Subject: Reception robot for our visitor centres

Hello all,

We run visitor centres and exhibition halls, and we need a robot to greet guests, walk them to a room and hand them a leaflet. We want a life-size female humanoid on wheels, dressed as a receptionist in white and pink, with lit accents that show in a dim foyer. We expect to take about 12 a year.

She should stand about 1,650 mm tall and weigh no more than 70 kg. Her base must stay within 700 x 700 mm, and she must pass an 800 mm doorway with her hands folded. She should guide at 0.4 m/s or more. Our floors are indoor, dry and roughly level, but one wheel may stand 15 mm above or below the others. Some foyers end in open stairs, and she must never drive over them.

Each hand must hold 0.5 kg with the arm stretched out, and reach at least 550 mm from the shoulder. She should wave, point, fold her hands in front, nod, and turn her head 45 degrees each way. Guests lean on things, so 50 N at shoulder height from any side must not tip her.

She works eight hours on one charge at an average of 110 W, on 24 V like our other machines. We need an emergency stop to ISO 13850. After a stop a raised arm may sink, but not drop. No cables may show, and our technicians must reach the battery and electronics while she stands.

We assume you have the usual workshop and suppliers: casting, moulding, machining, sheet metal, welding, composites, 3D printing, gear cutting, electronics, painting and trade catalogues.

Kind regards,
Head of Visitor Services

# The design

**A tall figure on a small base**

Two demands pull against each other: 1.65 m of height, and a footprint under 700 mm that resists 50 N at the shoulders. The weight must therefore lie low, and every gram in the arms has to earn its place. I set the shoulder axes 1,262 mm up.

For the drive I choose two wheels side by side and castors behind. Legs would need balance control that this job doesn't use. Four wheels on a rigid frame lose one when the floor dips 15 mm. A single rear castor always touches, but leaves only a triangle to stand on. So two castors, 364 mm apart, sit on a bridge that rocks on a 10 mm pin. It swings 3 degrees before it meets a screw head, and 364 x sin 3° gives 19 mm of floor error.

The drive wheels stand 222 mm ahead of the column and the pivot 117 mm behind it. I estimate the centre of mass 40 mm ahead of the column. Backward, with the castors swung forward, 60 kg gives 589 N x 0.143 m / 1.262 m = 67 N at the shoulder. Sideways she starts to lean at 589 x 0.104 / 1.262 = 49 N, and at about 40 N if pushed obliquely from ahead. The bridge then meets its stop, the outer castor takes over, and about 80 N is needed to go further.

The chassis is 8 mm steel. Aluminium would save over 6 kg exactly where weight helps. With all 589 N in the middle of the 339 mm wheelbase, the plate sees 50 N m, or 14 MPa over its 330 mm width.

At 60 rpm a 150 mm wheel runs at 0.47 m/s. A sensor beside each drive wheel watches the floor 98 mm ahead of the axle. Stopping within that takes 60 x 0.47² / (2 x 0.098) = 68 N, or 2.5 N m a wheel; each 60 W gear motor is rated at 7 N m and has a power-off brake.

**Arms that must hold themselves up**

Waving, pointing and folding the hands need shoulder pitch and roll, a twist above the elbow, the elbow, and a forearm twist. A sixth axis at the wrist would present a leaflet more neatly. The payload asks 0.5 x 9.81 x 0.55 = 2.7 N m of the shoulder, and I estimate 4.7 N m for the arm itself, 7.4 in all. One more 170 g module at the wrist, 470 mm out, adds 0.8 N m and passes the 8 N m rating of the shoulder's servo. Five axes it is.

I buy hollow-shaft servo modules with reducer, encoder and driver inside. Motors in the chest with belts would lighten the arm, but the belts would have to cross two shoulder axes. The large module, 20 W, drives the shoulder: 8 N m at 90 degrees a second takes 18 W through a 70% reducer. The small one, rated 3.2 N m, drives elbow, twists and neck. The elbow needs about 2.6 N m.

At the shoulder, a turned shaft runs in two 6805 bearings 18 mm apart, so the servo doesn't carry the arm's bending load. An arm stretched sideways puts about 9 N m / 0.018 m = 500 N on each, against a static rating above 2 kN. Each link is a pair of 4 mm 6061 plates, laser-cut. Even if the driven plate takes the servo's 16 N m peak alone, its slotted section sees 16 / 416 mm³ = 38 MPa.

Upper arm 250 mm, forearm 220 mm and hand 176 mm bring the fingertip to 646 mm.

**One motor for four fingers**

A servo for each finger would add three at 23 g and leave the shoulder almost no margin. One micro servo turns a common knuckle shaft through 20:34 gears, and a bronze link in each finger curls its middle joint. Holding 0.5 kg at a friction of 0.4 takes 6.1 N a side, and 6.1 x 0.085 = 0.52 N m, against 0.6 rated. A stall gives 1.3 N m, which one finger may have to take alone. Two stainless levers therefore key each printed finger to the shaft. A second servo swings the thumb. Its 0.25 N m gives less than 5 N at the tip, so the full 0.5 kg has to be held between fingers and palm.

**Spine and skin**

A single large tube would make a stiff spine, but needs windows wherever a loom enters or leaves. Four 16 mm steel bars, welded to laser-cut plates, leave the sides open. The shoulder push and both loaded arms put 50 x 1.062 + 15 = 68 N m on the foot. That is 680 N in a bar, 3.4 MPa, plus about 5 MPa from bending between the plates. Above, two 4 mm aluminium plates 51 mm apart form the torso, and the shoulder housings slide in between them.

The clothes are the shells. Moulding or laminating them needs a tool for each of dozens of shapes, for 12 sets a year. I have them laser-sintered in PA12, filled and painted: walls are mostly 3 mm on the body and 2 mm on arms and head. Printing also forms the screw bosses, ribs and light slots in the same piece. Ten LED strips and six rings sit behind diffusers, and an eleventh strip shines down from under the chest's hem.

**Power, leads and stopping**

Eight hours at 110 W is 880 Wh. A 24 V, 40 Ah lithium iron phosphate pack holds 960 Wh and lies on the chassis. The main loom climbs between the bars to a board in the chest, and three servo chains leave from there. At a twist joint the lead passes through the hollow shaft, with a loose coil or loop to take the turn. At a hinge it lies round the servo's case and only bends.

The stop button sits 800 mm up on the back. A safety relay tells the computer to ramp down, and 0.5 s later a contactor cuts wheels and servos. Holding brakes in the arms would cost weight, so there are none. The chest board instead shorts the dead servo rail through a resistor, and the motors brake themselves.

**Putting her together**

Chassis, wheels, castors and battery come first, then the deck with its electronics, and the welded column. Skirt, hips and belly drop over the column before the torso is bolted on. Each arm is built on the bench, slides in on guide pins and is screwed tight. Chest halves, head and hatches follow, and the base covers go on last. They come off piece by piece while she stands. With the tail and the two left covers off, the straps slackened and the left battery stop out, the battery slides out sideways between the deck's legs.

**Against the brief**

- Height: met, 1,652 mm with the head level.
- Mass: estimated at 60 kg against 70; to be weighed.
- Base: met as drawn, 599 mm wide and about 615 mm long with the charge socket. The castors' move and the pressure-sensitive edge have to share the 85 mm left in length; to be checked.
- Doorway: met, 628 mm over the elbows with hands folded.
- Speed: met at 0.47 m/s, though many guests walk faster.
- Uneven floor: met, 19 mm. The 50 mm castors will climb lower sills than the drive wheels; to be tested.
- Stairs: to be tested. I estimate a 68 mm stop within the 98 mm seen. Four sensors watch four spots, not the whole edge. More must close the gaps, and the rear pair must move back with the castors, so that she stops short of an edge from any angle; how many has to be worked out.
- Payload: to be tested, as is the grip's friction. By estimate the shoulder has only 8% in hand.
- Reach: met, 646 mm.
- Head: met, 60 degrees each way, with 20 of nod up and down.
- Gestures: waving and folding the hands are met. She points with the open hand, as one motor closes all four fingers. Whether that will do is a question for the buyer, still unanswered; if not, the index finger needs a servo of its own.
- Guiding and leaflets: to be tested. Scanner and computer are drawn, but the software that finds the way isn't part of the model, and the thumb's hold on a leaflet is untried.
- Lit accents: drawn; their brightness in a dim foyer is to be tested.
- Push: to be tested, also with the arms out. By estimate it takes 67 N to tip her backward with the arms down, but the 3 degree lean can start below 50 N. The castor bridge must move back by more than 80 mm: by estimate that much lifts the lowest figure from 40 to 52 N, but an arm stretched out to the side takes about 5 N off again, and a drive wheel standing 15 mm high takes off more. How far it has to go, within the 700 mm, is to be worked out.
- Eight hours on 24 V: met with a new pack, 8.7 h at 110 W. Once it has lost a tenth of its capacity, it falls short. It must become a 50 Ah pack, which still holds 960 Wh at 80%, for about 2.4 kg and a quarter more bulk; its fit under the deck is to be checked.
- Emergency stop: to be assessed to ISO 13850. The one button is on her back, hard to reach for a guest who faces her. A second must go on her front, in the same circuit. Both need a yellow ground, where the shell is white now.
- Raised arm after a stop: to be tested; I expect it to sink at about 30 degrees a second.
- Hidden cables and standing service: met. The leads run inside the shells and hollow shafts, and base covers, hatches and chest halves come off while she stands.

There is no contact bumper, so low obstacles depend on the sensors alone. A pressure-sensitive edge round the hem must stop the wheels on touch; how far it has to give, within the 700 mm, is to be worked out.

**Stairs, shoves and small feet**

The model that follows has none of these six changes yet. All of them, the larger battery included, hold up her release.

design.py (build123d, millimetres) builds the pieces and their assembly, and ends with product, the parts list, where each made piece names the folder of its shop programs. Part 1 of 5:

FILE: design.py
import math
from bisect import bisect
from collections import defaultdict, namedtuple
from contextlib import contextmanager
from functools import cache
from itertools import accumulate

from build123d import *


# ================================================================ sizes
# ---- skeleton
SHOULDER_X, SPINE_Y, SHOULDER_Z, NOD_Z = 203, 27, 1262, 1455
UPPER_ARM, FOREARM_SEAM, FOREARM = 250, 142, 220
SIDES = {"left": 1, "right": -1}
# The pose, from the arm hanging straight with the palm to the thigh: pitch, roll, twist inward, elbow, forearm twist, grip, thumb.
POSE = {"left": (15, 17, 66, 71, -9, 12, 5), "right": (22, 19, 62, 68, -11, 16, 5)}
NOD = 17
# The controller's limits; the elbow ends just before the shells' rims meet. Twisted fully outward it ends at 90, and above 90 of pitch the arm keeps 12 of roll
RANGES = {"pitch": (-45, 150), "roll": (0, 100), "twist": (-90, 90), "elbow": (0, 100), "forearm": (-90, 90), "grip": (0, 75), "thumb": (-10, 70)}
PAN_RANGE, NOD_RANGE = (-60, 60), (-20, 20)

# ---- threads
PITCH = {2: 0.4, 2.5: 0.45, 3: 0.5, 4: 0.7, 5: 0.8, 6: 1, 8: 1.25}
CLEARANCE = {2: 2.4, 2.2: 2.6, 2.5: 2.9, 2.9: 3.4, 3: 3.4, 4: 4.5, 5: 5.5, 6: 6.6, 8: 9}
PILOT = {2.2: 1.7, 2.9: 2.3}
Bore = namedtuple("Bore", "at way d depth tapped blind", defaults=[False])

# ---- joints, in two sizes
# Round sizes are diameters. Along a servo's axis, z runs from its middle toward its output. Bearings 6805 and 6802 (large), 6804 and 6800 (small).
Size = namedtuple("Size", "name body square corner bolts screw horn horn_bolts bore idler idler_seat shaft seat shaft_bolts pilot reach "
                          "saddle foot foot_width ball skirt strap head block block_corner side_holes side_screw pin spigot watts rated peak")
LARGE = Size("large", 46, 48, 59, 52, 3, 40, 34, 12, 15, 24, 25, 37, 19, 14, 78, 60, 33, 26, 74, 66, 26, 42, 50.9, 63, 28, 4, 3, 20, 20, 8, 16)
SMALL = Size("small", 38, 40, 50, 44, 2.5, 33, 27.5, 8, 10, 19, 20, 32, 14.5, 10, 77, 52, 30, 21, 68, 62, 22, 34, 43, 53, 24, 3, 2, 16, 10, 3.2, 6.5)
FORK, PLATE = 21.5, 4                                # half the width between a link's side plates, and their thickness
FLANGE_BACK, FLANGE_FRONT, NOSE = 11, 14, 19         # the servo's mounting flange and the end of its case
SHAFT_FLANGE, BEARING_WIDTH, IDLER_WIDTH = 24.5, 7, 5
BEARINGS_AT, HOUSING_END, SIDE_HOLES_AT = (29, 47), 56, (26, 48)
ROOM_FLOOR, HOUSING_LEAD = 28.5, 0.8                 # the room for the shaft's flange ends 1 beyond its screws' heads
GUIDES_AT, GUIDE_D = (34, 50), 4                     # the pins by which an arm slides into the torso
PILOT_LENGTH, PILOT_ROOM, PIN_LENGTH, SADDLE_FLOOR, LEAD_IN, SHELL_FLOOR = 2, 0.3, 8, 5, 0.4, 2.6
SEAT_PRESS, IDLER_PRESS, JOURNAL_PLAY, SPIGOT_PLAY = 0.02, 0.012, 0.014, 0.02   # bearing seats N7 and M7, journals g6, spigots H7/g6
# A servo has two bus sockets, in and out, on a flat at its back. Each takes two keyed plugs of 6 x 4, power and data, which pass a bore of 8 one after the other.
SOCKET_WIDTH, SOCKET_DEPTH, SOCKET_PITCH, SOCKET_Z, LEAD_D, LEAD_GROOVE = 30, 5, 10, -13, 3, 3.5
COIL_Z, COIL_PITCH, COIL_TURNS = -29, 5, 1.5          # a lead's service coil behind a twist servo
WRAP_Z, WRAP_GAP, BIGHT = -18.8, 0.2, 24             # a lead's way round a hinge servo, and how far its slack hangs aside in the link
BUSH_IN, BUSH_OUT = 6.5, 3.5                         # a cable bush, inside and beyond the mouth of its bore
WRIST_FLANGE, WRIST_ARM, WRIST_SCREWS = 56, 10, 46
BAND, BAND_GAP, BAND_NECK, CAP_SKIRT, CAP_SHELF, CAP_SCREW, PLATE_END = 14.7, 0.8, 49, 50, 40, 44, 33
CHEEK, CHEEK_PLAY, CHEEK_LEAD = 6, 0.2, 0.8          # two cheeks in a ball cap hold its plate's round head, so that it cannot turn on its screw
TWIST_AT = {"upper arm": UPPER_ARM - SMALL.foot - SMALL.reach, "forearm": 83}   # from a link's hinge to its twist servo
SHELL_SCREWS = {"upper arm": (70, 180), "forearm": (60, 120)}
SHELL_BOSSES = {"upper arm": [(x, z) for x in (-34, 28) for z in (-75, -165)], "forearm": [(-27.5, -80), (27.5, -98), (-27.5, -130), (27.5, -130)]}
# A link shell's rims: height on the axis, and slope toward +x in degrees.
RIMS = {"upper arm": ((-38, 9), (-210, -9)), "forearm": ((-39, 11), (-FOREARM_SEAM, 0))}
LINES = {"upper arm": [(0, -48), (-1, -120), (-1, -190)], "forearm": [(0, -50), (0, -90), (0, -130)]}
LINE_WIDTH = 4

# ---- hand: the wrist at the origin, the back toward -y, the left thumb toward -x
KNUCKLE_Z, FINGER_PITCH, FINGER_HUB, HUB_D, LUG_D, SIDE_PLAY = -91, 19, 9, 11, 14, 0.3
D_SHAFT, D_FLATS, D_LENGTH, SHAFT_PLAY, THUMB_PLAY = 6, 4, 76, 0.04, 0.12   # the knuckle shaft has two flats
PALM_ROOT, PALM_FLOOR, PHALANX_START, PALM_WALL = KNUCKLE_Z + 6, 4, 13, 2.5
LEVER, LEVER_ARM, LEVER_REACH = 2, 5, 21   # two steel levers key each finger to that shaft, and bear a stalled grip on one finger
# Back stops: a lever's heel meets the palm, and a lip on the tongue of each middle joint meets the first phalanx, within 2 degrees of straight
HEEL, TONGUE_LIP, STOP_GAP = 9.5, 6.2, 0.15
PHALANGES = {"Long": (38, 16), "Short": (30, 15)}   # from the knuckle to the middle joint: length, thickness
# Place in the row, first phalanx, splay, and the outer phalanges: length, thickness, bend at the root. These two are one piece
FINGERS = {"Index finger": (-1.5, "Long", 7, [(23, 14.5, 0), (21, 13, 15)]), "Middle finger": (-0.5, "Long", 0, [(26, 14.5, 0), (22, 13, 15)]),
           "Ring finger": (0.5, "Long", 0, [(22, 14.5, 0), (20, 13, 15)]), "Little finger": (1.5, "Short", -7, [(19, 13.5, 0), (19, 12, 15)])}
JOINT_D, TONGUE_D, TONGUE, JOINT_START, JOINT_WEDGE, FINGER_PIN = 14.5, 14, 6.4, 5, 36, 2
PIN_RUNS, PIN_GRIPS, LUG_BORE = 2.05, 1.95, 6.05   # the holes of the fingers' pins and shaft are drilled to size in a jig
# A link in each finger curls its middle joint: (y, z) from the knuckle to its anchor in the palm, and from the middle joint to its pin
LINK_ANCHOR, LINK_PIN, LINK, LINK_EYE, LINK_SHANK, LINK_SLOT, ANCHOR_LENGTH = (6, 3.1), (-3.3, 4.8), 1.5, 4.6, 3, 2, 35
THUMB_AT, THUMB_TURN, THUMB_SPREAD, THUMB = (-33, 9, -52), 37, 55, [(24, 18, 0), (22, 16, 25), (20, 14, 18)]   # one piece
THUMB_JOURNAL, THUMB_SEAT, THUMB_SOCKET, THUMB_SERVO = 11, (3, 9), 5, (17, 8, 23.5)   # along the thumb's axis
GRIP_MODULE, PINION_TEETH, GEAR_TEETH, GEAR_WIDTH, BACKLASH, GRIP_SERVO = 0.6, 20, 34, 5, 0.06, (25, 12, 23)
SPLINE_TEETH, SPLINE_D, SPLINE_ROOT, SPLINE_PLAY = 25, 5.9, 5.4, 0.03   # the usual 25T servo spline
# One plate holds the servo's boss and the gear's hub in two reamed bores, and so keeps the teeth in mesh. The servo's face screws as (y, z) from its output
GRIP_PLATE, GRIP_PLATE_WIDTH, GRIP_BORE, GRIP_PLAY, GRIP_SCREWS = 2, 13, 9, 0.03, [(-3.3, 11.5), (3.3, 11.5)]
GRIP_FACE, GEAR_ROOM, GUARD_R = GEAR_WIDTH / 2 + 0.2 + GRIP_PLATE, GRIP_MODULE * (GEAR_TEETH + 2) + 1, PHALANX_START - SIDE_PLAY
GRIP_Z = KNUCKLE_Z + GRIP_MODULE * (PINION_TEETH + GEAR_TEETH) / 2
WRIST_SOCKET, WRIST_DEPTH, WRIST_LIP, COVER_SCREWS = 32, 15, 7, [(-16, -33), (24, -46)]
CUFF_Z, CUFF, WRIST_PAD = -19, 3, (17, 10, 19.5)   # the hand cover's raised edge; the flat pad above it: width, length, and height over the axis
HAND_CONVERTER, HAND_CONVERTER_AT = (20, 16, 6), (4, 9, -42)

# ---- base
CHASSIS_Z, CHASSIS_FLANK, CHASSIS_FRONT, DECK_Z, DECK_PLATE, DECK_ENDS = 36, 165, -306, 200, 8, (-175, 150)
AXLE_Y, WHEEL_D, WHEEL_WIDTH, TRACK, AXLE_D, KEY = -222, 150, 40, 450, 15, 5
MOTOR_FACE, BRACKET, MOTOR_SQUARE, MOTOR_BOLTS = 196, 4, 60, 70
BRACKET_HOLES = [(x, y) for x in (-46, -20) for y in (-40, 40)]
CASTOR_X, CASTOR_Y, CASTOR_HEIGHT, CASTOR_D, CASTOR_TRAIL, CASTOR_HOLES, CASTOR_ROOM = 182, 117, 66, 50, 14, 38, 42   # one under each rear pod
# The castors' bridge rocks on a pin along y, so that all four wheels keep their load with one of them 19 high or low. Two screw heads on spacers end its swing.
BRIDGE, BRIDGE_WIDTH, BRIDGE_ARCH, ROCK, BRIDGE_STOP_X, BRIDGE_STOP = 8, 50, 86, 3, 110, 18
PIVOT_D, PIVOT_LENGTH, PIVOT_BLOCK, PIVOT_SCREWS, PIVOT_SEAT, PIVOT_FLANGE, PIVOT_PLAY = 10, 80, (52, 12, 25), 36, 14, 2, 0.2
PIVOT_Z, UNDER_DECK = (CHASSIS_Z + CASTOR_HEIGHT) / 2, DECK_Z - DECK_PLATE
BATTERY, BATTERY_Y, STRAP_X, STRAP_WIDTH, STRAP, STRAP_FOOT = (220, 210, 140), -42, 45, 30, 2, 24
FOAM, STRAP_SPAN, STRAP_HEIGHT = 3, BATTERY[1] + 2, BATTERY[2] + 2   # the foam is squeezed by a third
STRAP_HOLE, STOP_LENGTH, STOP_HEIGHT, STOP_PITCH = 8, 70, 30, 46
LEGS, LEG_D = [(s * x, y) for s in (-1, 1) for x, y in ((74, -160), (128, 76))], 20   # the battery slides out sideways between them
COVER_LUGS, HEM_SCREWS = {"lobe": (144, -95, 0), "rear": (112, 108, 45)}, {"lobe": (-100, -55), "rear": (-10, 48)}
NOSE_SCREWS, COVER_PEGS, PEG_D = [(100, -294, CHASSIS_Z), (100, -160, DECK_Z)], [(-326, 62), (-246, 186)], 8
TAIL_SCREWS = [(x, z) for x in (-48, 48) for z in (133, 213)]
# Boxed units: length, width, height, place, turn. Each has an ear at both ends; the relay hangs under the deck.
UNITS = {"Computer": (130, 72, 48, (0, 108, DECK_Z), 0), "Wheel driver": (120, 42, 30, (0, -283, CHASSIS_Z), 0),
         "Contactor": (40, 44, 52, (-114, -38, DECK_Z), 90), "Converter": (26, 48, 22, (-104, 28, DECK_Z), 90), "Scanner": (60, 60, 42, (0, -104, DECK_Z), 0),
         "Safety relay": (114, 99, 23, (0, 120, UNDER_DECK), 0)}
EAR, STUDS = 6, [(x, y) for x in (-10, 10) for y in (-12, 12)]
POWER_BOARD, POWER_BOARD_AT, BUS_BOARD, BUS_BOARD_Z, BOARD_HOLES, BOARD_LIFT = (116, 64), (113, -12), (64, 100), 1110, 4.5, 8

# ---- column and torso
COLUMN_FOOT, FOOT_PLATE, FOOT_HOLES = (150, 130), 6, [(x, y) for x in (-58, 58) for y in (-48, 48)]
BARS, BAR_D = [(52, 0), (0, 50), (-52, 0), (0, -50)], 16
KNEE_RING_Z, KNEE_RING_D, KNEE_SCREWS, TOP_Z, TOP_D, TOP_PLATE = 540, 172, 158, 856, 140, 8
HIP_SCREWS = [(-30, -46), (30, -46), (-53, 32), (53, 32)]
TORSO_GAP = 51   # between the plates; a shoulder's housing slides in with 0.1 of play
BLOCK, BLOCK_BOLTS, BLOCK_SIDE_HOLES, BLOCK_DOWELS, DOWEL_D = (76, TORSO_GAP, 20), 58, 52, [(-14, 17), (14, -17)], 6
HUB_X = SHOULDER_X - LARGE.foot - LARGE.reach
PAN_Z = NOD_Z - SMALL.foot - SMALL.reach
NECK_PLATE_HOLES, HEAD_PLATE_HOLES = (1292, 1314), [(-8, 42), (8, 62)]
BACK_SCREWS = [(x * s, z) for x, z in ((22, 1010), (58, 1215)) for s in (-1, 1)]
CHEST_SCREWS = [(x * s, z) for x, z in ((76, 1010), (124, 1180)) for s in (-1, 1)]
YOKE_SCREWS, YOKE_PADS, CHEST_TOP = [(-92, 1326), (92, 1326)], [(x * s, z) for x, z in ((25, 1226), (115, 1259)) for s in (-1, 1)], 1304
TORSO_POSTS, POST_D = [(0, 1028), (0, 1178)], 16   # on the middle line, clear of the key for the foot's screws
HATCHES, HATCH_WIDTH, HATCH_MARGIN = {"skirt": (300, 470), "hip": (595, 765)}, 120, 13
USB_Z, USB_HOLES = 1541, 29
CARRIER_Y, CARRIER, FACE_SCREWS, SKULL_SCREWS = 24, 6, [(-54, 1584), (54, 1584), (0, 1610)], [(-40, 1556), (40, 1556)]

# ---- features of the skin; half outlines as (x, z)
YOKE_HEM = [(0, 1212), (25, 1218), (70, 1234), (115, 1251), (148, 1268), (167, 1286), (186, 1312)]
YOKE_V = [(0, 1256), (11, 1263), (27, 1295), (46, 1332), (66, 1360), (84, 1380)]
YOKE_TOP, COLLAR_POINT, COLLAR_NOTCH, SPEAKER_AT, MICROPHONE_Z = 1366, (43, 1397), (10, 1383), (47, 1282), 1266
SCOOP = [(0, 874), (17, 878), (31, 893), (45, 922), (58, 951), (72, 970), (88, 975), (110, 970), (140, 960), (180, 956)]   # degrees from the front, z
# Lights: skin, the way they face in degrees from the front, width, centre line as seen from there.
STRIPE_START, STRIPE_LIP, STRIPE_BACK, STRIPE_FACE, BOND = 84, 3.5, 4, 1, 0.04
KEEL, KEEL_WIDTH = 3, 36   # the crease down the chest: its height, and its width to each side
WAIST_LIGHT = (72, 976, 984)   # half width, foot, top: it shines down on the belly from under the chest's hem
LIGHTS = {"Chest": ("chest", 40, 8, [(68, 1147), (32, 1111), (4, 1075), (-16, 1035)]),
          "Thigh": ("hip", 0, 8, [(94, 846), (64, 788), (45, 716), (37, 650), (35, 582)]),
          "Calf": ("skirt", 0, 7.5, [(38, 513), (48, 478), (65, 442)]),
          "Hip": ("hip", 90, 6, [(-38, 917), (-50, 900), (-46, 879), (-22, 861), (6, 860), (30, 877), (36, 899), (26, 917)]),
          "Skirt": ("skirt", 90, 7, [(-20, 436), (-55, 407), (-76, 372), (-79, 342), (-63, 317), (-35, 306), (-5, 311), (17, 335), (20, 372), (4, 415)])}
FACE_WINDOW = [(0, 1626), (40, 1617), (64, 1589), (77, 1550), (78, 1508), (73, 1470), (62, 1438), (50, 1408)]
BROW = [(0, 1579), (37, 1574), (60, 1562), (80, 1545)]
EYE_AT, EYE_D, IRIS_D, PUPIL_D, NOSE_Z, MOUTH_Z, CAMERA_Z = (38, 1504), 40, 22, 9, 1480, 1453, 1591
EAR_AT, SKULL_SEAM, SKULL_LIP, TIE_Z, TIE_D, NECK_D = (39, 1532), 84, 5, 1590, 24, 66
PINHOLE, LENS_BARREL, LENS_REACH, HOOD_BAND, JAW_SEAM = 3, 7, 12, 9, 12   # the seams under the ears run that many degrees forward
RING_D, RING_BORE, RING_HEIGHT = 74, 63, 7
FRONT_HUB, POD_AT, POD_D, POD_EDGE = (297, -231, 83), (226, 112, 137), 184, 48
POD_BLEND, BLEND_EDGE = [(-45, 3), (-25, 8), (0, 10), (25, 11), (50, 12), (70, 13), (90, 13), (105, 4)], 1.2   # degrees round the pod from the front, and width
TAIL, SLIT = (250, 255, 124, 224), (252, -106)     # width, rear face, bottom, top; the slit's floor and ends
RANGER_AT, RANGER_PITCH, TOE_SLOT = (152, -294, 124), 35, (229, 38)
# Drop sensors watch the floor 98 ahead of the axle, where a stop from full speed takes 68, and behind each castor. Rangers watch what the tail sweeps
DROP_SENSORS, DROP_D, DROP_LENGTH = {"lobe": ((260, -286, 34), (0, -1, -1)), "tail": ((96, 236, 131), (1, 0, -1))}, 12, 14
REAR_RANGERS, RANGER_D = {"back": ((90, TAIL[1], 160), (0, 1, 0)), "side": ((TAIL[0] / 2, 236, 160), (1, 0, 0))}, 15
# Square cameras: the middle of the window and the way it looks.
CAMERAS = {"nose": ((0, -283, 188), (0, -0.54, 0.84)), "flank": ((172, -8, 240), (0.91, 0, 0.41)), "tail": ((TAIL[0] / 2 - 1, 231, 198), (1, 0, 0))}
CAMERA, STOP_Z, BUTTONS = 34, 800, {"Reset": 48, "Brake": -48}   # the stop, reset and brake buttons on the back
NOSE_WIDTH, COVER_SEAM = 176, -35   # the base cover comes off as a nose, two lobes and two rear halves, each within the printer

# ---- skins
WALL, THIN_WALL = 3, 2
SEAM, PANEL_GAP, SHELL_GAP = 0.2, 0.5, 1   # bonded, round a panel that comes off, and between shells on the welded column
HEM, SKIRT_FOOT, KNEE, HIP_SEAM, WAIST = 26, 265, 550, 928, 965
# Rows: z, half width, front y, back y, y of the widest line, fullness (2 is an ellipse), x of the middle. Backs
SKIRT_ROWS = [(SKIRT_FOOT + SHELL_GAP, 166, -165, 160, 0, 2.35), (285, 156, -150, 150, 0, 2.3), (320, 146, -135, 138, 0, 2.2), (375, 135, -122, 123, 0, 2.15),
              (435, 123, -115, 110, -2, 2.1), (490, 112, -112, 100, -4, 2.1), (530, 104, -109, 94, -6, 2.1), (KNEE - SHELL_GAP, 101, -108, 92, -7, 2.1)]
HIP_ROWS = [(KNEE, 101, -108, 92, -7, 2.1), (580, 102, -109, 94, -7, 2.1), (620, 109, -112, 101, -6, 2.1), (675, 120, -115, 110, -4, 2.1),
            (730, 131, -118, 119, -2, 2.1), (785, 139, -120, 127, 0, 2.1), (835, 141, -121, 131, 0, 2.1), (875, 137, -122, 128, 0, 2.15),
            (915, 127, -120, 117, -3, 2.25), (950, 113, -114, 102, -6, 2.35), (980, 103, -108, 89, -8, 2.4)]
BELLY_ROWS = [(TOP_Z + 4, 90, -108, 80, -8, 2.3), (885, 96, -115, 86, -8, 2.3), (915, 98, -113, 87, -8, 2.35), (945, 96, -105, 82, -8, 2.4), (974, 81, -90, 72, -8, 2.4)]
CHEST_ROWS = [(WAIST, 97, -101, 81, -8, 2.5), (1000, 94, -99, 78, -8, 2.5), (1035, 97, -103, 79, -8, 2.5), (1080, 109, -111, 85, -5, 2.5),
              (1120, 120, -119, 93, 0, 2.45), (1155, 131, -126, 100, 6, 2.4), (1185, 141, -129, 105, 13, 2.4), (1215, 153, -122, 107, 20, 2.35),
              (1255, 166, -98, 106, 25, 2.3), (1280, 173, -78, 103, 27, 2.3), (1300, 175, -64, 100, 27, 2.3), (1322, 165, -48, 95, 27, 2.3),
              (1336, 138, -38, 91, 27, 2.2), (1351, 97, -29, 86, 27, 2.1), (1366, 61, -22, 80, 27, 2), (1385, 49, -17, 74, 27, 2), (1405, 43, -14, 70, 27, 2),
              (1440, 41, -13, 68, 27, 2)]
LAPEL_ROWS = [(1368, 61, -27, 83, 27, 2), (1383, 54, -22, 78, 27, 2), (1398, 46.5, -17, 73.5, 27, 2)]
HEAD_ROWS = [(1414, 10, -32, -14, -23, 2), (1417, 24, -43, 8, -18, 2), (1426, 44, -54, 50, -5, 2), (1443, 65, -64, 88, 10, 2.05), (1468, 83, -70, 117, 22, 2.15),
             (1502, 95, -73, 137, 32, 2.2), (1542, 99, -73, 144, 37, 2.2), (1577, 96, -68, 140, 37, 2.15), (1609, 83, -52, 124, 37, 2.05),
             (1634, 60, -26, 99, 37, 2), (1647, 36, 0, 73, 37, 2), (1652, 13, 24, 50, 37, 2)]
PONYTAIL_ROWS = [(1378, 5, 203, 213, 208, 2), (1386, 12, 195, 219, 207, 2), (1420, 17, 181, 217, 199, 2), (1470, 22, 168, 216, 192, 2), (1520, 26, 162, 218, 190, 2),
                 (1565, 27, 156, 212, 184, 2), (1598, 22, 150, 198, 174, 2), (1612, 14, 154, 185, 169, 2), (1617, 5, 162, 173, 167, 2)]
UPPER_ARM_ROWS = [(-222, 41, -39, 39, 0, 2.1, 3), (-208, 39, -37, 37, 0, 2.1, 1), (-185, 41, -39, 39, 0, 2.1, -2), (-150, 45, -42, 42, 0, 2.1, -4),
                  (-110, 47, -44, 44, 0, 2.1, -4), (-70, 43, -41, 41, 0, 2.1, -3), (-45, 40, -38, 38, 0, 2.1, -2), (-26, 37, -37, 37, 0, 2.1, -1)]
FOREARM_ROWS = [(-FOREARM_SEAM - 3, 33.5, -33.5, 33.5, 0, 2), (-110, 35.5, -35.5, 35.5, 0, 2), (-75, 36.5, -36.5, 36.5, 0, 2), (-50, 36, -36, 36, 0, 2),
                (-26, 35, -35, 35, 0, 2)]
WRIST_PROFILE = [(33.5, -FOREARM_SEAM - 0.8), (31, -166), (27, -195), (23, -FOREARM)]
HAND_ROWS = [(-106, 42, -28, 6, -7, 3.2, 0), (-94, 39.5, -17, 10, -2, 3.3, 0), (-78, 38, -12.5, 12, 0, 3.2, 0), (-52, 35, -14, 15, 0, 2.7, -2),
             (-30, 27, -16, 16, 0, 2.3, -1), (-14, 21, -17, 17, 0, 2, 0), (-1, 20, -19, 19, 0, 2, 0)]
TENDON, TENDON_START = 2.4, -60   # the ridges on the back of the hand
# The base cover's half outlines, from the nose round to the tail and from the hem up to the skirt. Tail
BASE_NET = [
    [(0, -349, 26), (30, -349, 26), (58, -347, 26), (78, -342, 26), (96, -323, 26), (117, -316, 26), (150, -315, 26), (193, -315, 26), (236, -313, 26),
     (269, -302, 26), (286, -278, 26), (291, -249, 26),
     (292, -219, 26), (286, -180, 26), (262, -143, 26), (215, -128, 26), (183, -103, 26), (177, -55, 26), (177, 12, 26), (174, 94, 26), (154, 163, 26),
     (101, 208, 26), (48, 217, 26), (0, 218, 26)],
    [(0, -352, 66), (29, -352, 66), (57, -350, 67), (77, -346, 67), (94, -331, 66), (114, -325, 66), (144, -324, 67), (186, -324, 69), (236, -322, 72),
     (279, -303, 73), (293, -262, 68), (295, -226, 63),
     (294, -193, 59), (283, -158, 56), (251, -131, 56), (211, -116, 56), (185, -90, 55), (179, -45, 56), (179, 16, 56), (176, 94, 56), (156, 162, 57),
     (104, 207, 57), (49, 217, 57), (0, 218, 57)],
    [(0, -342, 106), (29, -342, 106), (56, -341, 107), (75, -337, 107), (92, -327, 106), (111, -319, 106), (139, -317, 108), (177, -316, 111), (230, -312, 117),
     (278, -290, 118), (294, -243, 110), (296, -203, 100),
     (290, -169, 91), (267, -141, 86), (235, -120, 86), (208, -101, 85), (188, -76, 83), (181, -35, 86), (180, 21, 86), (176, 93, 86), (156, 159, 88),
     (105, 204, 89), (50, 215, 88), (0, 217, 88)],
    [(0, -326, 143), (28, -326, 143), (55, -325, 144), (74, -320, 145), (90, -309, 143), (109, -300, 141), (134, -296, 143), (172, -294, 149), (219, -285, 154),
     (261, -260, 154), (283, -220, 146), (283, -181, 133),
     (269, -150, 122), (248, -125, 117), (226, -103, 115), (207, -82, 113), (193, -58, 113), (184, -24, 115), (181, 28, 116), (175, 92, 117), (155, 155, 118),
     (105, 200, 120), (50, 213, 120), (0, 214, 119)],
    [(0, -299, 173), (29, -299, 173), (56, -296, 174), (75, -291, 173), (90, -281, 171), (108, -270, 168), (131, -264, 170), (163, -260, 175), (204, -249, 178),
     (239, -225, 176), (255, -191, 167), (254, -159, 157),
     (245, -132, 150), (232, -108, 147), (219, -85, 145), (205, -64, 143), (194, -42, 143), (185, -13, 145), (180, 33, 146), (173, 92, 147), (151, 150, 149),
     (103, 192, 150), (50, 205, 150), (0, 207, 150)],
    [(0, -267, 198), (29, -267, 198), (58, -263, 198), (77, -258, 197), (92, -248, 194), (110, -237, 191), (134, -229, 192), (162, -221, 195), (193, -208, 197),
     (217, -188, 195), (228, -162, 190), (229, -136, 185),
     (225, -113, 181), (219, -91, 179), (211, -70, 178), (203, -52, 176), (194, -33, 175), (186, -5, 176), (178, 37, 176), (168, 91, 177), (145, 144, 179),
     (100, 182, 180), (49, 195, 180), (0, 198, 180)],
    [(0, -233, 220), (29, -232, 220), (58, -228, 220), (77, -223, 219), (92, -215, 217), (110, -204, 215), (133, -194, 215), (158, -183, 217), (180, -170, 218),
     (196, -153, 217), (204, -133, 216), (207, -113, 214),
     (207, -94, 212), (204, -75, 211), (200, -58, 210), (196, -43, 209), (190, -25, 207), (183, 1, 206), (175, 40, 206), (163, 89, 207), (139, 137, 208),
     (96, 171, 209), (48, 184, 209), (0, 187, 209)],
    [(0, -199, 242), (28, -198, 242), (55, -194, 242), (74, -189, 241), (89, -182, 240), (107, -172, 239), (127, -160, 239), (147, -147, 240), (163, -133, 241),
     (174, -119, 241), (180, -104, 241), (183, -89, 241),
     (185, -73, 240), (186, -58, 240), (185, -44, 239), (183, -32, 238), (180, -16, 238), (176, 9, 236), (169, 44, 236), (156, 87, 236), (132, 129, 237),
     (92, 158, 237), (46, 171, 237), (0, 174, 237)],
    [(0, -165, 265), (26, -164, 265), (52, -160, 265), (70, -156, 265), (84, -150, 265), (100, -142, 265), (117, -129, 265), (132, -114, 265), (142, -99, 265),
     (150, -86, 265), (154, -75, 265), (158, -64, 265),
     (161, -52, 265), (163, -40, 265), (165, -29, 265), (166, -17, 265), (166, -3, 265), (166, 17, 265), (162, 45, 265), (150, 83, 265), (124, 119, 265),
     (86, 144, 265), (44, 157, 265), (0, 160, 265)],
]


# ================================================================ helpers
def row_at(rows, keys, s):
    """The row at s, on curves that pass through the given rows and never overshoot them."""
    rates = [[(v - u) / (t - r) for u, v in zip(a, b)] for a, b, r, t in zip(rows, rows[1:], keys, keys[1:])]
    slopes = [rates[0], *([2 * p * q / (p + q) if p * q > 0 else 0 for p, q in zip(a, b)] for a, b in zip(rates, rates[1:])), rates[-1]]
    k = min(max(bisect(keys, s) - 1, 0), len(rows) - 2)
    h = keys[k + 1] - keys[k]
    t = (s - keys[k]) / h
    return [(1 + 2 * t) * (1 - t) ** 2 * a + t * (1 - t) ** 2 * h * p + t * t * (3 - 2 * t) * b + t * t * (t - 1) * h * q
            for a, b, p, q in zip(rows[k], rows[k + 1], slopes[k], slopes[k + 1])]


def on_row(row, turn):
    """The point of a section at that turn from the front, in radians toward +x."""
    z, half, front, back, mid, n, x = (*row, 0)[:7]
    s, c = math.sin(turn), math.cos(turn)
    r = (abs(s) ** n + abs(c) ** n) ** (-1 / n)
    deep = (back - front) / 2 + (mid - (front + back) / 2) * r * c
    return Vector(x + half * r * s, mid - deep * r * c, z)


def net(rows, count, around=24, crowd=0):
    """Rings of points at even steps up a skin; crowd draws them together at the front."""
    keys = [0, *accumulate(math.hypot(b[0] - a[0], max(abs(b[i] - a[i]) for i in (1, 2, 3))) for a, b in zip(rows, rows[1:]))]
    turns = [(t := 2 * math.pi * (k + 0.5) / around - math.pi) - crowd * math.sin(t) for k in range(around)]
    return [[on_row(row, t) for t in turns] for row in (row_at(rows, keys, keys[-1] * i / (count - 1)) for i in range(count))]


def faired(rings):
    """The net with its ripples eased out and its bulk kept."""
    for weight in (0.5, -0.5) * 8:
        rings = [rings[0], *([q + ((p + r) / 2 - q) * weight for p, q, r in zip(*three)] for three in zip(rings, rings[1:], rings[2:])), rings[-1]]
    return rings


def inset(rings, depth, domed):
    """The net moved inward by depth; its end rings stay flat."""
    out, last = [], len(rings) - 1
    for i, ring in enumerate(rings):
        moved = []
        for k, p in enumerate(ring):
            normal = (ring[(k + 1) % len(ring)] - ring[k - 1]).cross(rings[min(i + 1, last)][k] - rings[max(i - 1, 0)][k]).normalized()
            level = Vector(normal.X, normal.Y, 0)
            moved.append(p - normal * depth if 0 < i < last else p + Vector(0, 0, -depth if i else depth) if domed else p - level * (depth / level.dot(level)))
        out.append(moved)
    return out


def features(p):
    """How far the nose, cheeks and eye sockets stand out of the face at that point."""
    bump = lambda x, z, wide, high: math.exp(-((abs(p.X) - x) / wide) ** 2 - ((p.Z - z) / high) ** 2)
    return 0 if p.Y > 0 else 11 * bump(0, NOSE_Z, 10, 20 if p.Z > NOSE_Z else 8) - 3 * bump(EYE_AT[0], EYE_AT[1] + 12, 17, 19) + 2 * bump(34, 1468, 14, 12)


def tendons(p):
    """How far the ridges between the knuckles stand out of the back of the hand at that point."""
    grown, across = min(max((TENDON_START - p.Z) / 35, 0), 1), min(abs(p.X) / FINGER_PITCH, 1.5)
    return 0 if p.Y > 0 else TENDON * (math.sin(grown * math.pi / 2) * math.cos(across * math.pi)) ** 2


def keel(p):
    """How far the crease down the middle of the chest stands out at that point."""
    grown = min(max((YOKE_HEM[0][1] - p.Z) / 50, 0), 1)
    return 0 if p.Y > 0 else KEEL * math.sin(grown * math.pi / 2) ** 2 * max(1 - abs(p.X) / KEEL_WIDTH, 0) ** 2


@cache
def skin_net(name):
    if name == "base":
        ribs = [Edge.make_spline(list(points), parameters=list(range(len(points)))) for points in zip(*BASE_NET)]
        halves = [[rib.position_at(k / 16) for rib in ribs] for k in range(17)]
        return faired([[Vector(-p.X, p.Y, p.Z) for p in half[-2:0:-1]] + half for half in halves])
    if name == "face":
        return [[p - Vector(0, features(p), 0) for p in ring] for ring in net(HEAD_ROWS, 49, 40, 0.6)]
    if name == "hand cover":
        return [[p - Vector(0, tendons(p), 0) for p in ring] for ring in net(HAND_ROWS, 10, 44, 0.35)]
    if name == "chest":
        return [[p - Vector(0, keel(p), 0) for p in ring] for ring in faired(net(CHEST_ROWS, 29, 36, 0.5))]
    return net(*{"skirt": (SKIRT_ROWS, 10, 20), "hip": (HIP_ROWS, 12, 20), "belly": (BELLY_ROWS, 6, 20), "lapel": (LAPEL_ROWS, 3, 20), "head": (HEAD_ROWS, 25),
                 "ponytail": (PONYTAIL_ROWS, 24, 10), "upper arm": (UPPER_ARM_ROWS, 10, 12), "forearm": (FOREARM_ROWS, 5, 12), "hand": (HAND_ROWS, 10, 20)}[name])


DOMED = ("head", "face", "ponytail")


@cache
def skin(name, depth=0):
    """The solid within that skin, or within a surface that lies depth under it."""
    rings = inset(skin_net(name), depth, name in DOMED)
    return Solid.make_loft([Wire([Edge.make_spline(ring, periodic=True, parameters=list(range(len(ring) + 1)))]) for ring in rings])


@cache
def layer(name, outer=0, inner=WALL):
    """The wall between two depths under a skin."""
    if name in DOMED:
        return skin(name, outer) - skin(name, inner)
    (foot, side, top), (inner_foot, inner_side, inner_top) = (skin(name, d).faces().sort_by(Axis.Z) for d in (outer, inner))
    return Solid(Shell([side, inner_side, Face(foot.outer_wire(), [inner_foot.outer_wire()]), Face(top.outer_wire(), [inner_top.outer_wire()])]))


@cache
def spot(name, depth, start, way):
    """A place on a skin, found from outside along way; its z points out of the skin."""
    hits = skin(name, depth).faces_intersected_by_axis(Axis(start, way))
    point, normal = min(hits[0].find_intersection_points(Axis(start, way)), key=lambda hit: (hit[0] - Vector(start)).length)
    return facing(point, normal)


def facing(at, way):
    """A place whose z points along way and whose x is level."""
    across = Vector(0, 0, 1).cross(Vector(way))
    return Location(Plane(at, x_dir=across if across.length > 1e-6 else (1, 0, 0), z_dir=way))


def flipped(place):
    """The same place on the other side of the robot."""
    plane = Plane(place)
    return facing((-plane.origin.X, plane.origin.Y, plane.origin.Z), (-plane.z_dir.X, plane.z_dir.Y, plane.z_dir.Z))


def box(x0, x1, y0, y1, z0, z1):
    return Solid.make_box(abs(x1 - x0), abs(y1 - y0), abs(z1 - z0), Plane((min(x0, x1), min(y0, y1), min(z0, z1))))


def rod(at, way, d, length):
    return Solid.make_cylinder(d / 2, length, Plane(at, z_dir=way))


def disc(d, z0, z1):
    return rod((0, 0, z0), UP, d, z1 - z0)


def turned(profile):
    """The solid that a profile of (diameter, z) makes about z."""
    return Solid.revolve(Face(Wire.make_polygon([(d / 2, 0, z) for d, z in profile])), 360, Axis.Z)


def pad(width, height, radius, z0, z1):
    """A block about z with round upright corners."""
    face = Face.make_rect(width, height, Plane.XY.offset(z0))
    return Solid.extrude(face.fillet_2d(radius, face.vertices()), (0, 0, z1 - z0))


def curve(half, y):
    """The spline through a half outline of (x, z) and its mirror image."""
    return Edge.make_spline([Vector(-x, y, z) for x, z in half[:0:-1]] + [Vector(x, y, z) for x, z in half])


def region(half, to_z, y0, y1, lift=0):
    """All that lies between a mirrored outline and the height to_z, from y0 to y1."""
    line = curve([(x, z + lift) for x, z in half], y0)
    a, b = line @ 0, line @ 1
    corners = [b, Vector(b.X, y0, to_z), Vector(a.X, y0, to_z), a]
    return Solid.extrude(Face(Wire([line, *(Edge.make_line(p, q) for p, q in zip(corners, corners[1:]))])), (0, y1 - y0, 0))


def seen_from(turn, side=1):
    """The way out of the robot at that turn from the front, and the level way across it."""
    s, c = math.sin(math.radians(turn)), math.cos(math.radians(turn))
    return Vector(side * s, -c, 0), Vector(side * c, s, 0)


def stroke(points, width, turn=0, side=1):
    """A round-ended stripe along a line, drawn through a skin at that turn from the front."""
    normal, across = seen_from(turn, side)
    line = Edge.make_spline([across * u + normal * (STRIPE_START if turn else 0) + Vector(0, 0, z) for u, z in points])
    steps = [k / (2 * len(points)) for k in range(2 * len(points) + 1)]
    left, right = ([line @ t + (line % t).cross(normal) * (hand * width / 2) for t in steps] for hand in (1, -1))
    ends = [Edge.make_three_point_arc(left[k], line @ t + (line % t) * (out * width / 2), right[k]) for k, t, out in ((0, 0, -1), (-1, 1, 1))]
    return Solid.extrude(Face(Wire([Edge.make_spline(left), ends[1], Edge.make_spline(right), ends[0]])), normal * 200)


def square(d):
    """Four places on a circle, on the diagonals."""
    return [(x * d / math.sqrt(8), y * d / math.sqrt(8)) for x, y in ((1, 1), (-1, 1), (-1, -1), (1, -1))]


def pair(d):
    """Two places on a circle, along x."""
    return [(-d / 2, 0), (d / 2, 0)]


def drilled(bore):
    """The room that a hole takes; a tapped or blind one ends in its drill's point."""
    if not (bore.tapped or bore.blind):
        return rod(bore.at, bore.way, bore.d, bore.depth)
    core, floor = (bore.d - PITCH[bore.d], bore.depth + 1.6 * PITCH[bore.d]) if bore.tapped else (bore.d, bore.depth + 0.5)
    shape = turned([(0, 0), (bore.d, 0), *[(bore.d, bore.depth), (core, bore.depth)] * bore.tapped, (core, floor), (0, floor + 0.3 * core)])
    return shape.moved(Location(Plane(bore.at, z_dir=bore.way)))


def cut(*tools):
    add(list(tools), mode=Mode.SUBTRACT)


def keep(tool):
    add(tool, mode=Mode.INTERSECT)


def within(name, depth, *shapes):
    """Bosses and ribs, trimmed where they run into a skin's wall."""
    return list((shapes[0].fuse(*shapes[1:]) if shapes[1:] else shapes[0]).intersect(skin(name, depth)).solids())


def other_hand(left):
    with BuildPart() as part:
        add(left.mirror(Plane.YZ))
    return part.part


UP, DOWN, FRONT, BACK, LEFT, RIGHT = (0, 0, 1), (0, 0, -1), (0, -1, 0), (0, 1, 0), (1, 0, 0), (-1, 0, 0)
FAR = 2000


# ================================================================ base cover
def sensor_place(sensor, side=1):
    at, way = sensor
    return facing((side * at[0], *at[1:]), (side * way[0], *way[1:]))


def camera_place(name, side=1):
    return sensor_place(CAMERAS[name], side)


def drop_socket(name, reach):
    """The tube round a drop sensor, which reaches that far ahead of it, and its bore and window."""
    place = sensor_place(DROP_SENSORS[name])
    return place * disc(DROP_D + 5, 4 - DROP_LENGTH, reach), [place * disc(DROP_D + SEAM, -DROP_LENGTH, 0), place * disc(DROP_D - 3, -1, reach + 1)]


def camera_socket(place):
    """The block behind a square camera's window, and the pocket that is cut through it."""
    pocket = [place * box(-CAMERA / 2 - 0.1, CAMERA / 2 + 0.1, -CAMERA / 2 - 0.1, CAMERA / 2 + 0.1, -8, 1), place * disc(20, -20, 0),
              place * Solid.make_loft([Wire.make_rect(CAMERA + 2 + 2 * k, CAMERA + 2 + 2 * k, Plane.XY.offset(5 * k)) for k in (0, 4)])]
    return place * box(-CAMERA / 2 - 5, CAMERA / 2 + 5, -CAMERA / 2 - 5, CAMERA / 2 + 5, -10.5, 20), pocket


def ranger_recess(grow):
    x, y, z = RANGER_AT
    mouths = [(58, 24, y + grow, z + 2), (94, 58, y - 36, z - 6)]
    faces = [Face.make_rect(w + 2 * grow, h + 2 * grow, Plane((x, at, mid), x_dir=LEFT, z_dir=FRONT)) for w, h, at, mid in mouths]
    return Solid.make_loft([f.fillet_2d(r + grow, f.vertices()).outer_wire() for f, r in zip(faces, (11, 20))])


def cover_mounts(name):
    """A ribbed lug over the deck, which takes a foot's weight, and the bosses that are screwed to the chassis's edge"""
    x, y, way = COVER_LUGS[name]
    place = Pos(x, y, DECK_Z + PANEL_GAP) * Rot(0, 0, way)
    return [place * box(-9, 150, -9, 9, 0, 5), place * box(0, 150, -1.5, 1.5, 4, 20),
            *(box(CHASSIS_FLANK, 230, at - 8, at + 8, HEM, CHASSIS_Z + 4) for at in HEM_SCREWS[name])]


def hem_place(y, side=1):
    return facing((side * CHASSIS_FLANK, y, CHASSIS_Z - DECK_PLATE / 2), (side, 0, 0))


def hem_holes(name):
    return [hem_place(y) * tool for y in HEM_SCREWS[name] for tool in (disc(CLEARANCE[4] + 0.3, 0, 5), disc(8.4, 4, 36))]


@cache
def cover_front():
    """The cover ahead of its side seams, with the scanner's slit and the ledge under it."""
    floor, ends = SLIT
    with BuildPart() as part:
        add(layer("base"))
        keep(box(-NOSE_WIDTH / 2 - 5, FAR, -FAR, COVER_SEAM - PANEL_GAP, 0, FAR))
        add(within("base", 1.5, box(-NOSE_WIDTH / 2 - 5, FAR, -FAR, ends + 4, floor - WALL, floor + 1) - Solid.extrude(Face(Wire([Edge.make_ellipse(150, 140)])),
            (0, 0, FAR)),
                   box(116, FAR, ends - 1, ends + WALL, floor - 1, SKIRT_FOOT - 1)))
        cut(box(-FAR, FAR, -FAR, ends, floor, FAR))
    return part.part


@cache
def make_nose_cover():
    (socket, pocket), edge = camera_socket(camera_place("nose")), NOSE_WIDTH / 2
    feet = [shape for s in (-1, 1) for x, y, z in NOSE_SCREWS for shape in (   # they reach under the lobes
        box(s * (edge - 12), s * (edge - 1), -FAR, y - 10, z, z + 14), box(s * (edge - 5), s * (edge - 1), y - 18, y + 9, z, z + 14),
        box(s * (edge - 5), s * (x + 9), y - 11, y + 9, z, z + 6))]
    with BuildPart() as part:
        add(cover_front())
        keep(box(-edge, edge, -FAR, 0, 0, FAR))
        add(within("base", 1.5, socket, *feet, *(rod((s * edge, y, z), (-s, 0, 0), 20, 10) for s in (-1, 1) for y, z in COVER_PEGS)))
        add(camera_place("nose") * Pos(0, -1.5) * Rot(-5, 0, 0) * pad(CAMERA + 14, CAMERA + 14, 3, -10, 2.5))   # its lower edge stands out
        cut(*pocket, *(rod((s * x, y, z), UP, CLEARANCE[5] + 0.5, 7) for s in (-1, 1) for x, y, z in NOSE_SCREWS),
            *(rod((s * edge, y, z), (-s, 0, 0), PEG_D + 0.6, 10) for s in (-1, 1) for y, z in COVER_PEGS))
    return part.part


@cache
def make_lobe_cover(side):
    if side < 0:
        return other_hand(make_lobe_cover(1))
    (x, y, z), (slot_x, slot_z), edge = RANGER_AT, TOE_SLOT, NOSE_WIDTH / 2 + PANEL_GAP
    tongue = box(edge + 24, edge + 44, -FAR, CHASSIS_FRONT + 8, CHASSIS_Z + PANEL_GAP, CHASSIS_Z + 12)   # over the chassis
    (tube, bores), web = drop_socket("lobe", 2), sensor_place(DROP_SENSORS["lobe"]) * box(0, 60, -2.5, 2.5, -9, 1)
    with BuildPart() as part:
        add(cover_front())
        keep(box(edge, FAR, -FAR, 0, 0, FAR))
        add(within("base", 1.5, ranger_recess(WALL), *cover_mounts("lobe"), tube, web, tongue, box(slot_x - 16, slot_x + 16, -340, -306, slot_z - 6, slot_z + 6),
                   *(rod((edge, *peg), LEFT, 20, 8) for peg in COVER_PEGS)))
        add([facing((edge, *peg), RIGHT) * turned([(0, -1), (PEG_D, -1), (PEG_D, 7), (PEG_D - 2, 9), (0, 9)]) for peg in COVER_PEGS])
        cut(ranger_recess(0), *bores, *hem_holes("lobe"), rod((275, *FRONT_HUB[1:]), LEFT, RING_D + SEAM, 40),
            box(slot_x - 12, slot_x + 12, -340, -300, slot_z - 2.5, slot_z + 2.5),
            *(rod((x + s * RANGER_PITCH / 2, y + 8, z), FRONT, RANGER_D + SEAM, 10) for s in (-1, 1)))
    return part.part


def tail_place(x, z):
    """Where one of the tail's screws enters the rear cover."""
    return facing((x, spot("base", 0, (abs(x), 400, z), FRONT).position.Y, z), BACK)


@cache
def make_rear_cover(side):
    if side < 0:
        return other_hand(make_rear_cover(1))
    (socket, pocket), seats = camera_socket(camera_place("flank")), [tail_place(x, z) for x, z in TAIL_SCREWS if x > 0]
    with BuildPart() as part:
        add(layer("base"))
        keep(box(PANEL_GAP / 2, FAR, COVER_SEAM, FAR, 0, FAR))
        add(within("base", 1.5, socket & box(0, FAR, -FAR, FAR, 0, SKIRT_FOOT - 1), *cover_mounts("rear"), *(place * disc(9, -12, 3) for place in seats)))
        add(camera_place("flank") * pad(CAMERA + 9, CAMERA + 9, 3, -8, 3))
        cut(*pocket, *hem_holes("rear"), rod((150, *POD_AT[1:]), LEFT, 30, 50), box(-1, 85, 170, 240, 140, 205), *(place * disc(PILOT[2.9], -13, 3) for place in seats),
            box(100, FAR, CASTOR_Y - CASTOR_ROOM, CASTOR_Y + CASTOR_ROOM, 0, BRIDGE_ARCH))   # the castor's arch behind the pod
    return part.part


def tail_outside(grow):
    width, rear, bottom, top = TAIL
    return Pos(0, rear - 60, (bottom + top) / 2) * Rot(0, 90, 0) * pad(top - bottom + 2 * grow, 120 + 2 * grow, 8 + grow, -width / 2 - grow, width / 2 + grow)


def pod_blend(turn, width):
    """A section of the fillet between a pod and the cover. It ends in a blunt edge"""
    (tip, y, z), r = POD_AT, POD_D / 2
    at = lambda x, radius: Vector(x, y - radius * math.cos(math.radians(turn)), z + radius * math.sin(math.radians(turn)))
    on_cover = lambda radius: spot("base", 0, tuple(at(FAR, radius)), RIGHT).position.X
    on_pod = lambda x: r - POD_EDGE + math.sqrt(POD_EDGE ** 2 - max(x - tip + POD_EDGE, 0) ** 2)
    x = on_cover(r)
    foot, edge = (at(on_cover(r + width) + out, r + width) for out in (-0.6, BLEND_EDGE))
    top, heart = at(x + BLEND_EDGE + width, on_pod(x + BLEND_EDGE + width) - 0.3), at(x - 2, on_pod(x + width / 2) - 1.8)
    return Wire([Edge.make_bezier(edge, at(x + BLEND_EDGE, on_pod(x) + 0.3), top), *Wire.make_polygon([top, heart, foot, edge], close=False).edges()])


@cache
def make_pod(side):
    if side < 0:
        return other_hand(make_pod(1))
    x, y, z = POD_AT
    with BuildPart() as part:
        for inset_by, mode in ((0, Mode.ADD), (WALL, Mode.SUBTRACT)):
            with BuildSketch(Plane.XY.shift_origin((0, y, 0)).offset(z)) as profile:
                with Locations((100 - inset_by, 0)):
                    Rectangle(x - 100, POD_D / 2 - inset_by, align=(Align.MIN, Align.MIN))
                fillet(profile.vertices().group_by(Axis.X)[-1].sort_by(Axis.Y)[-1], POD_EDGE - inset_by)
            revolve(axis=Axis((0, y, z), LEFT), mode=mode)
        add(Solid.make_loft([pod_blend(*row) for row in POD_BLEND]))
        cut(rod((x - 10, y, z), LEFT, RING_D + SEAM, 20), tail_outside(0.1))
        cut(skin("base", -0.1))
        cut(Pos(CASTOR_X - 50, CASTOR_Y) * pad(170, 70, 16, 0, CASTOR_HEIGHT + 1))   # the castor swivels and its bridge rocks here
    return part.part


@cache
def make_tail():
    rear, outside, (socket, pocket) = TAIL[1], tail_outside(0), camera_socket(camera_place("tail"))
    tube, bores = drop_socket("tail", 20)
    with BuildPart() as part:
        add(outside)
        cut(tail_outside(-WALL))
        add([*(socket & outside).solids(), *(tube & outside).solids(), *(rod((x, rear - 1, z), FRONT, 11, 90) for x, z in TAIL_SCREWS)])
        keep(box(0, FAR, 0, FAR, 0, FAR))
        cut(*pocket, *(tail_place(x, z) * tool for x, z in TAIL_SCREWS if x > 0 for tool in (disc(CLEARANCE[2.9], -30, 5), disc(6.8, 4, 100))))
        cut(*bores, *(sensor_place(ranger) * disc(RANGER_D + SEAM, -WALL - 1, 1) for ranger in REAR_RANGERS.values()))
        cut(skin("base", -0.1))
        mirror(about=Plane.YZ)
        cut(box(-69.6, -50.4, rear - 10, rear + 1, 168.5, 181.5), rod((60, rear + 1, 175), FRONT, 16.2, 10),
            *(box(x - 1.5, x + 1.5, rear - 10, rear + 1, 145, 205) for x in range(-28, 29, 8)))
    return part.part


@cache
def make_light_ring():
    with BuildPart() as part:
        add(disc(RING_D, -RING_HEIGHT, 0))
        fillet(part.edges().sort_by(Axis.Z)[-1], 1.5)
        cut(disc(RING_BORE + SEAM, -4, 0), disc(RING_BORE - 6, -RING_HEIGHT, 0))
    return part.part


@cache
def make_ring_cap():
    with BuildPart() as part:
        with BuildSketch(Plane.XZ):
            with BuildLine():
                Polyline((RING_BORE / 2, 0), (RING_BORE / 2, -4), (RING_BORE / 2 - 3, -4), (RING_BORE / 2 - 3, -1.5), (0, -0.5), (0, 2.5))
                TangentArc((0, 2.5), (RING_BORE / 2, 0), tangent=(1, 0))
            make_face()
        revolve(axis=Axis.Z)
    return part.part


# ================================================================ skirt, hips and chest
def light_slots(name):
    return [stroke(line, width + SEAM, turn, s) for on, turn, width, line in LIGHTS.values() if on == name for s in (-1, 1)]


@cache
def make_diffuser(light, side):
    if side < 0:
        return other_hand(make_diffuser(light, 1))
    name, turn, width, line = LIGHTS[light]
    with BuildPart() as part:
        add(stroke(line, width + 2 * STRIPE_LIP, turn))
        keep(layer(name, WALL + BOND, WALL + STRIPE_BACK))
        add((stroke(line, width, turn) & layer(name, 0, WALL + 1.5)).solids())
        cut(*(stroke(line, width - 2 * STRIPE_FACE, turn) & layer(name, STRIPE_FACE, WALL + STRIPE_BACK + 1.5)).solids())   # the LEDs lie in this channel
    return part.part

@cache
def make_led_tape(light, side):
    if side < 0:
        return other_hand(make_led_tape(light, 1))
    name, turn, width, line = LIGHTS[light]
    with BuildPart() as part:
        add(stroke(line, width + 2, turn))
        keep(layer(name, WALL + STRIPE_BACK + BOND, WALL + STRIPE_BACK + 1.5))
    return part.part


@cache
def make_waist_tape():
    half, foot, top = WAIST_LIGHT
    with BuildPart() as part:
        add(box(-half, half, -FAR, 0, foot, top))
        keep(layer("chest", WALL + BOND, WALL + 1.5))
    return part.part


def hatch_window(name, grow):
    """A hand's way to the looms, the light tapes and the stop button"""
    low, high = HATCHES[name]
    return Pos(0, 0, (low + high) / 2) * Rot(-90, 0, 0) * pad(HATCH_WIDTH + 2 * grow, high - low + 2 * grow, 14 + grow, 40, 200)


def hatch_screws(name):
    low, high = HATCHES[name]
    return [spot(name, 0, (s * (HATCH_WIDTH / 2 - HATCH_MARGIN), 300, z), FRONT) for s in (-1, 1) for z in (low + HATCH_MARGIN, high - HATCH_MARGIN)]


def open_hatch(name):
    """The window in a shell, with an ear behind each of its corners."""
    ears = [(place, -math.copysign(1, place.position.X)) for place in hatch_screws(name)]
    cut(hatch_window(name, PANEL_GAP))
    add(within(name, 1.5, *(place * shape for place, s in ears for shape in (box(-6 * s, 27 * s, -6, 6, -14, -5), box(18 * s, 27 * s, -6, 6, -6, 0)))))
    cut(*(place * disc(PILOT[2.9], -15, -4) for place, _ in ears))


@cache
def make_hatch(name):
    with BuildPart() as part:
        add(layer(name))
        keep(hatch_window(name, 0))
        add([place * disc(11, -5, -1.5) for place in hatch_screws(name)])
        cut(*(place * tool for place in hatch_screws(name) for tool in (disc(CLEARANCE[2.9], -6, 0), disc(6.4, SHELL_FLOOR - 5, 2))))
    return part.part


@cache
def make_skirt():
    lip = row_at(SKIRT_ROWS, [r[0] for r in SKIRT_ROWS], KNEE)
    ring = lambda less: Face(Wire([Edge.make_spline([on_row((KNEE_RING_Z + 1, lip[1] - less, lip[2] + less, lip[3] - less, *lip[4:]), k * math.pi / 10)
        for k in range(20)], periodic=True)]))
    with BuildPart() as part:
        add(layer("skirt"))
        add(within("skirt", 1.5, disc(300, KNEE_RING_Z, KNEE_RING_Z + 4) - disc(TOP_D + 6, 0, FAR)))
        extrude(ring(WALL + 1) - ring(WALL + 3), KNEE + 6 - KNEE_RING_Z, dir=UP)
        cut(*light_slots("skirt"), *(rod((x, y, KNEE_RING_Z), UP, CLEARANCE[4], 5) for x, y in square(KNEE_SCREWS)))
        open_hatch("skirt")
    return part.part


def scoop(drop):
    """All that lies above the hips' upper edge, or above a line that much lower."""
    turns = [(-a, z) for a, z in SCOOP[-2:0:-1]] + SCOOP
    inner, outer = (Edge.make_spline([Vector(r * math.sin(math.radians(a)), -8 - r * math.cos(math.radians(a)), z - drop) for a, z in turns], periodic=True,
                                     parameters=[a for a, _ in turns] + [turns[0][0] + 360]) for r in (60, 170))
    return Solid.extrude(Face.make_surface_from_curves(inner, outer), (0, 0, 200))


def column_opening():
    """The torso's foot and its plates pass through here."""
    return [Pos(0, SPINE_Y) * pad(BLOCK[0] + 8, BLOCK[1] + 22, 4, TOP_Z - 1, TOP_Z + 10), *(rod((x, y, TOP_Z - 1), UP, CLEARANCE[5], 10) for x, y in HIP_SCREWS)]


def button_place(x):
    """The top of a button's boss on the back of the hips."""
    return spot("hip", 0, (x, 300, STOP_Z), FRONT) * Pos(0, 0, 1)


@cache
def make_hip_shell():
    with BuildPart() as part:
        add(layer("hip"))
        keep(box(-FAR, FAR, -FAR, FAR, 0, HIP_SEAM))   # bonded to the rim
        cut(scoop(9))
        add(within("hip", 1.5, disc(TOP_D + 14, TOP_Z, TOP_Z + 4), *(Rot(0, 0, a) * box(-200, 200, -16, 16, TOP_Z, TOP_Z + 4) for a in (52, 128)),
                   *(Rot(0, 0, a) * box(TOP_D / 2 + 3, 200, -1.5, 1.5, TOP_Z - 16, TOP_Z + 1) for a in (52, 128, 232, 308))))
        add([button_place(0) * disc(44, -6, 0), *(button_place(x) * disc(26, -6, 0) for x in BUTTONS.values())])
        cut(*light_slots("hip"), *column_opening(), button_place(0) * disc(22.3, -11, 4), *(button_place(x) * disc(16.2, -11, 4) for x in BUTTONS.values()))
        open_hatch("hip")
    return part.part


@cache
def make_hip_rim():
    with BuildPart() as lower:
        add(layer("hip"))
        keep(box(-FAR, FAR, -FAR, FAR, HIP_SEAM, FAR))
        cut(scoop(7))
    with BuildPart() as part:
        add(layer("hip", -1.2, WALL - 0.2))
        keep(scoop(8.9))
        cut(scoop(0))
        add(lower.part)
    return part.part


@cache
def make_belly():
    with BuildPart() as part:
        add(layer("belly", 0, 2.5))
        add(within("belly", 1.2, disc(300, TOP_Z + 4, TOP_Z + 7)))
        cut(*column_opening())
    return part.part


def shoulder_holes():
    return [tool for s in (-1, 1) for tool in (rod((s * 130, SPINE_Y, SHOULDER_Z), (s, 0, 0), 47, 80),
                                               Pos(s * SHOULDER_X, SPINE_Y, SHOULDER_Z) * Solid.make_sphere(LARGE.ball / 2 + 1.5))]


def seam_bosses(way):
    """Screw bosses at the chest's side seam, each tied to the wall by a rib."""
    return within("chest", 1.5, *(shape for x, z in CHEST_SCREWS for shape in (
        rod((x, SPINE_Y, z), (0, way, 0), 10, 90 if way > 0 else 16), box(x, x * 1.5, SPINE_Y, SPINE_Y + way * 15, z - 1.5, z + 1.5))))


@cache
def make_chest_front():
    with BuildPart() as part:
        add(layer("chest"))
        keep(box(-FAR, FAR, -FAR, SPINE_Y, 0, CHEST_TOP))
        cut(region(YOKE_HEM, FAR, -200, 100, lift=16))
        add(seam_bosses(-1))
        cut(*light_slots("chest"), *shoulder_holes(), *(rod((x, SPINE_Y, z), FRONT, PILOT[2.9], 12) for x, z in CHEST_SCREWS))
    return part.part


@cache
def make_chest_back():
    plate = SPINE_Y + TORSO_GAP / 2 + PLATE
    with BuildPart() as part:
        add(layer("chest"))
        keep(box(-FAR, FAR, SPINE_Y, FAR, 0, CHEST_TOP))
        add(seam_bosses(1))
        add(within("chest", 1.5, *(rod((x, plate, z), BACK, 12, 70) for x, z in BACK_SCREWS)))
        cut(*shoulder_holes(),
            *(tool for holes, y, floor in ((CHEST_SCREWS, SPINE_Y, 3), (BACK_SCREWS, plate, 4)) for x, z in holes
              for tool in (rod((x, y, z), BACK, CLEARANCE[3], 9), rod((x, y + floor, z), BACK, 6.8, 100))),
            *(box(-30, 30, 70, 130, z - 1.5, z + 1.5) for z in range(1110, 1171, 12)))   # vents
    return part.part


def speaker_place(side=1):
    place = spot("chest", -3.2, (SPEAKER_AT[0], -300, SPEAKER_AT[1]), BACK)
    return place if side > 0 else flipped(place)


def microphone_place():
    return spot("chest", 1.9, (0, -300, MICROPHONE_Z), BACK) * Pos(0, 0, -0.5)


def torso_half(way):
    """Yoke, collar and neck cover part with the chest, so that either half comes off under the head."""
    return box(-FAR, FAR, SPINE_Y, way * FAR, 0, FAR)


@cache
def make_yoke(way):
    grille = [(0, 0)] + [(r * math.cos(2 * math.pi * k / n), r * math.sin(2 * math.pi * k / n)) for r, n in ((4.5, 6), (9, 12)) for k in range(n)]
    with BuildPart() as part:
        add(layer("chest", -3.2, -0.7))
        keep(region(YOKE_HEM, YOKE_TOP, -200, 200))
        keep(torso_half(way))
        add([solid for x, z in YOKE_PADS for solid in (rod((x, SPINE_Y, z), (0, way, 0), 11, 200) & layer("chest", -1.6, -BOND)).solids()])   # they set the glue line
        add(within("chest", -2, *(shape for x, z in YOKE_SCREWS for shape in (
            rod((x, SPINE_Y, z), (0, way, 0), 10, 90 if way > 0 else 16), box(x - 1.5, x + 1.5, SPINE_Y, SPINE_Y + way * 15, z, z + 50)))))
        if way < 0:
            cut(region(YOKE_V, FAR, -200, SPINE_Y - 8))
            add(within("chest", -2, *(speaker_place(s) * (disc(32, -8, 0) - disc(26, -9, 1)) for s in (-1, 1))))
            cut(*(rod((x, SPINE_Y, z), FRONT, PILOT[2.9], 12) for x, z in YOKE_SCREWS), *(speaker_place(s) * rod((u, v, -6), UP, 2, 8) for s in (-1, 1) for u, v in grille))
        else:
            cut(*(tool for x, z in YOKE_SCREWS for tool in (rod((x, SPINE_Y, z), BACK, CLEARANCE[2.9], 9), rod((x, SPINE_Y + 3, z), BACK, 6.8, 100))))
    return part.part
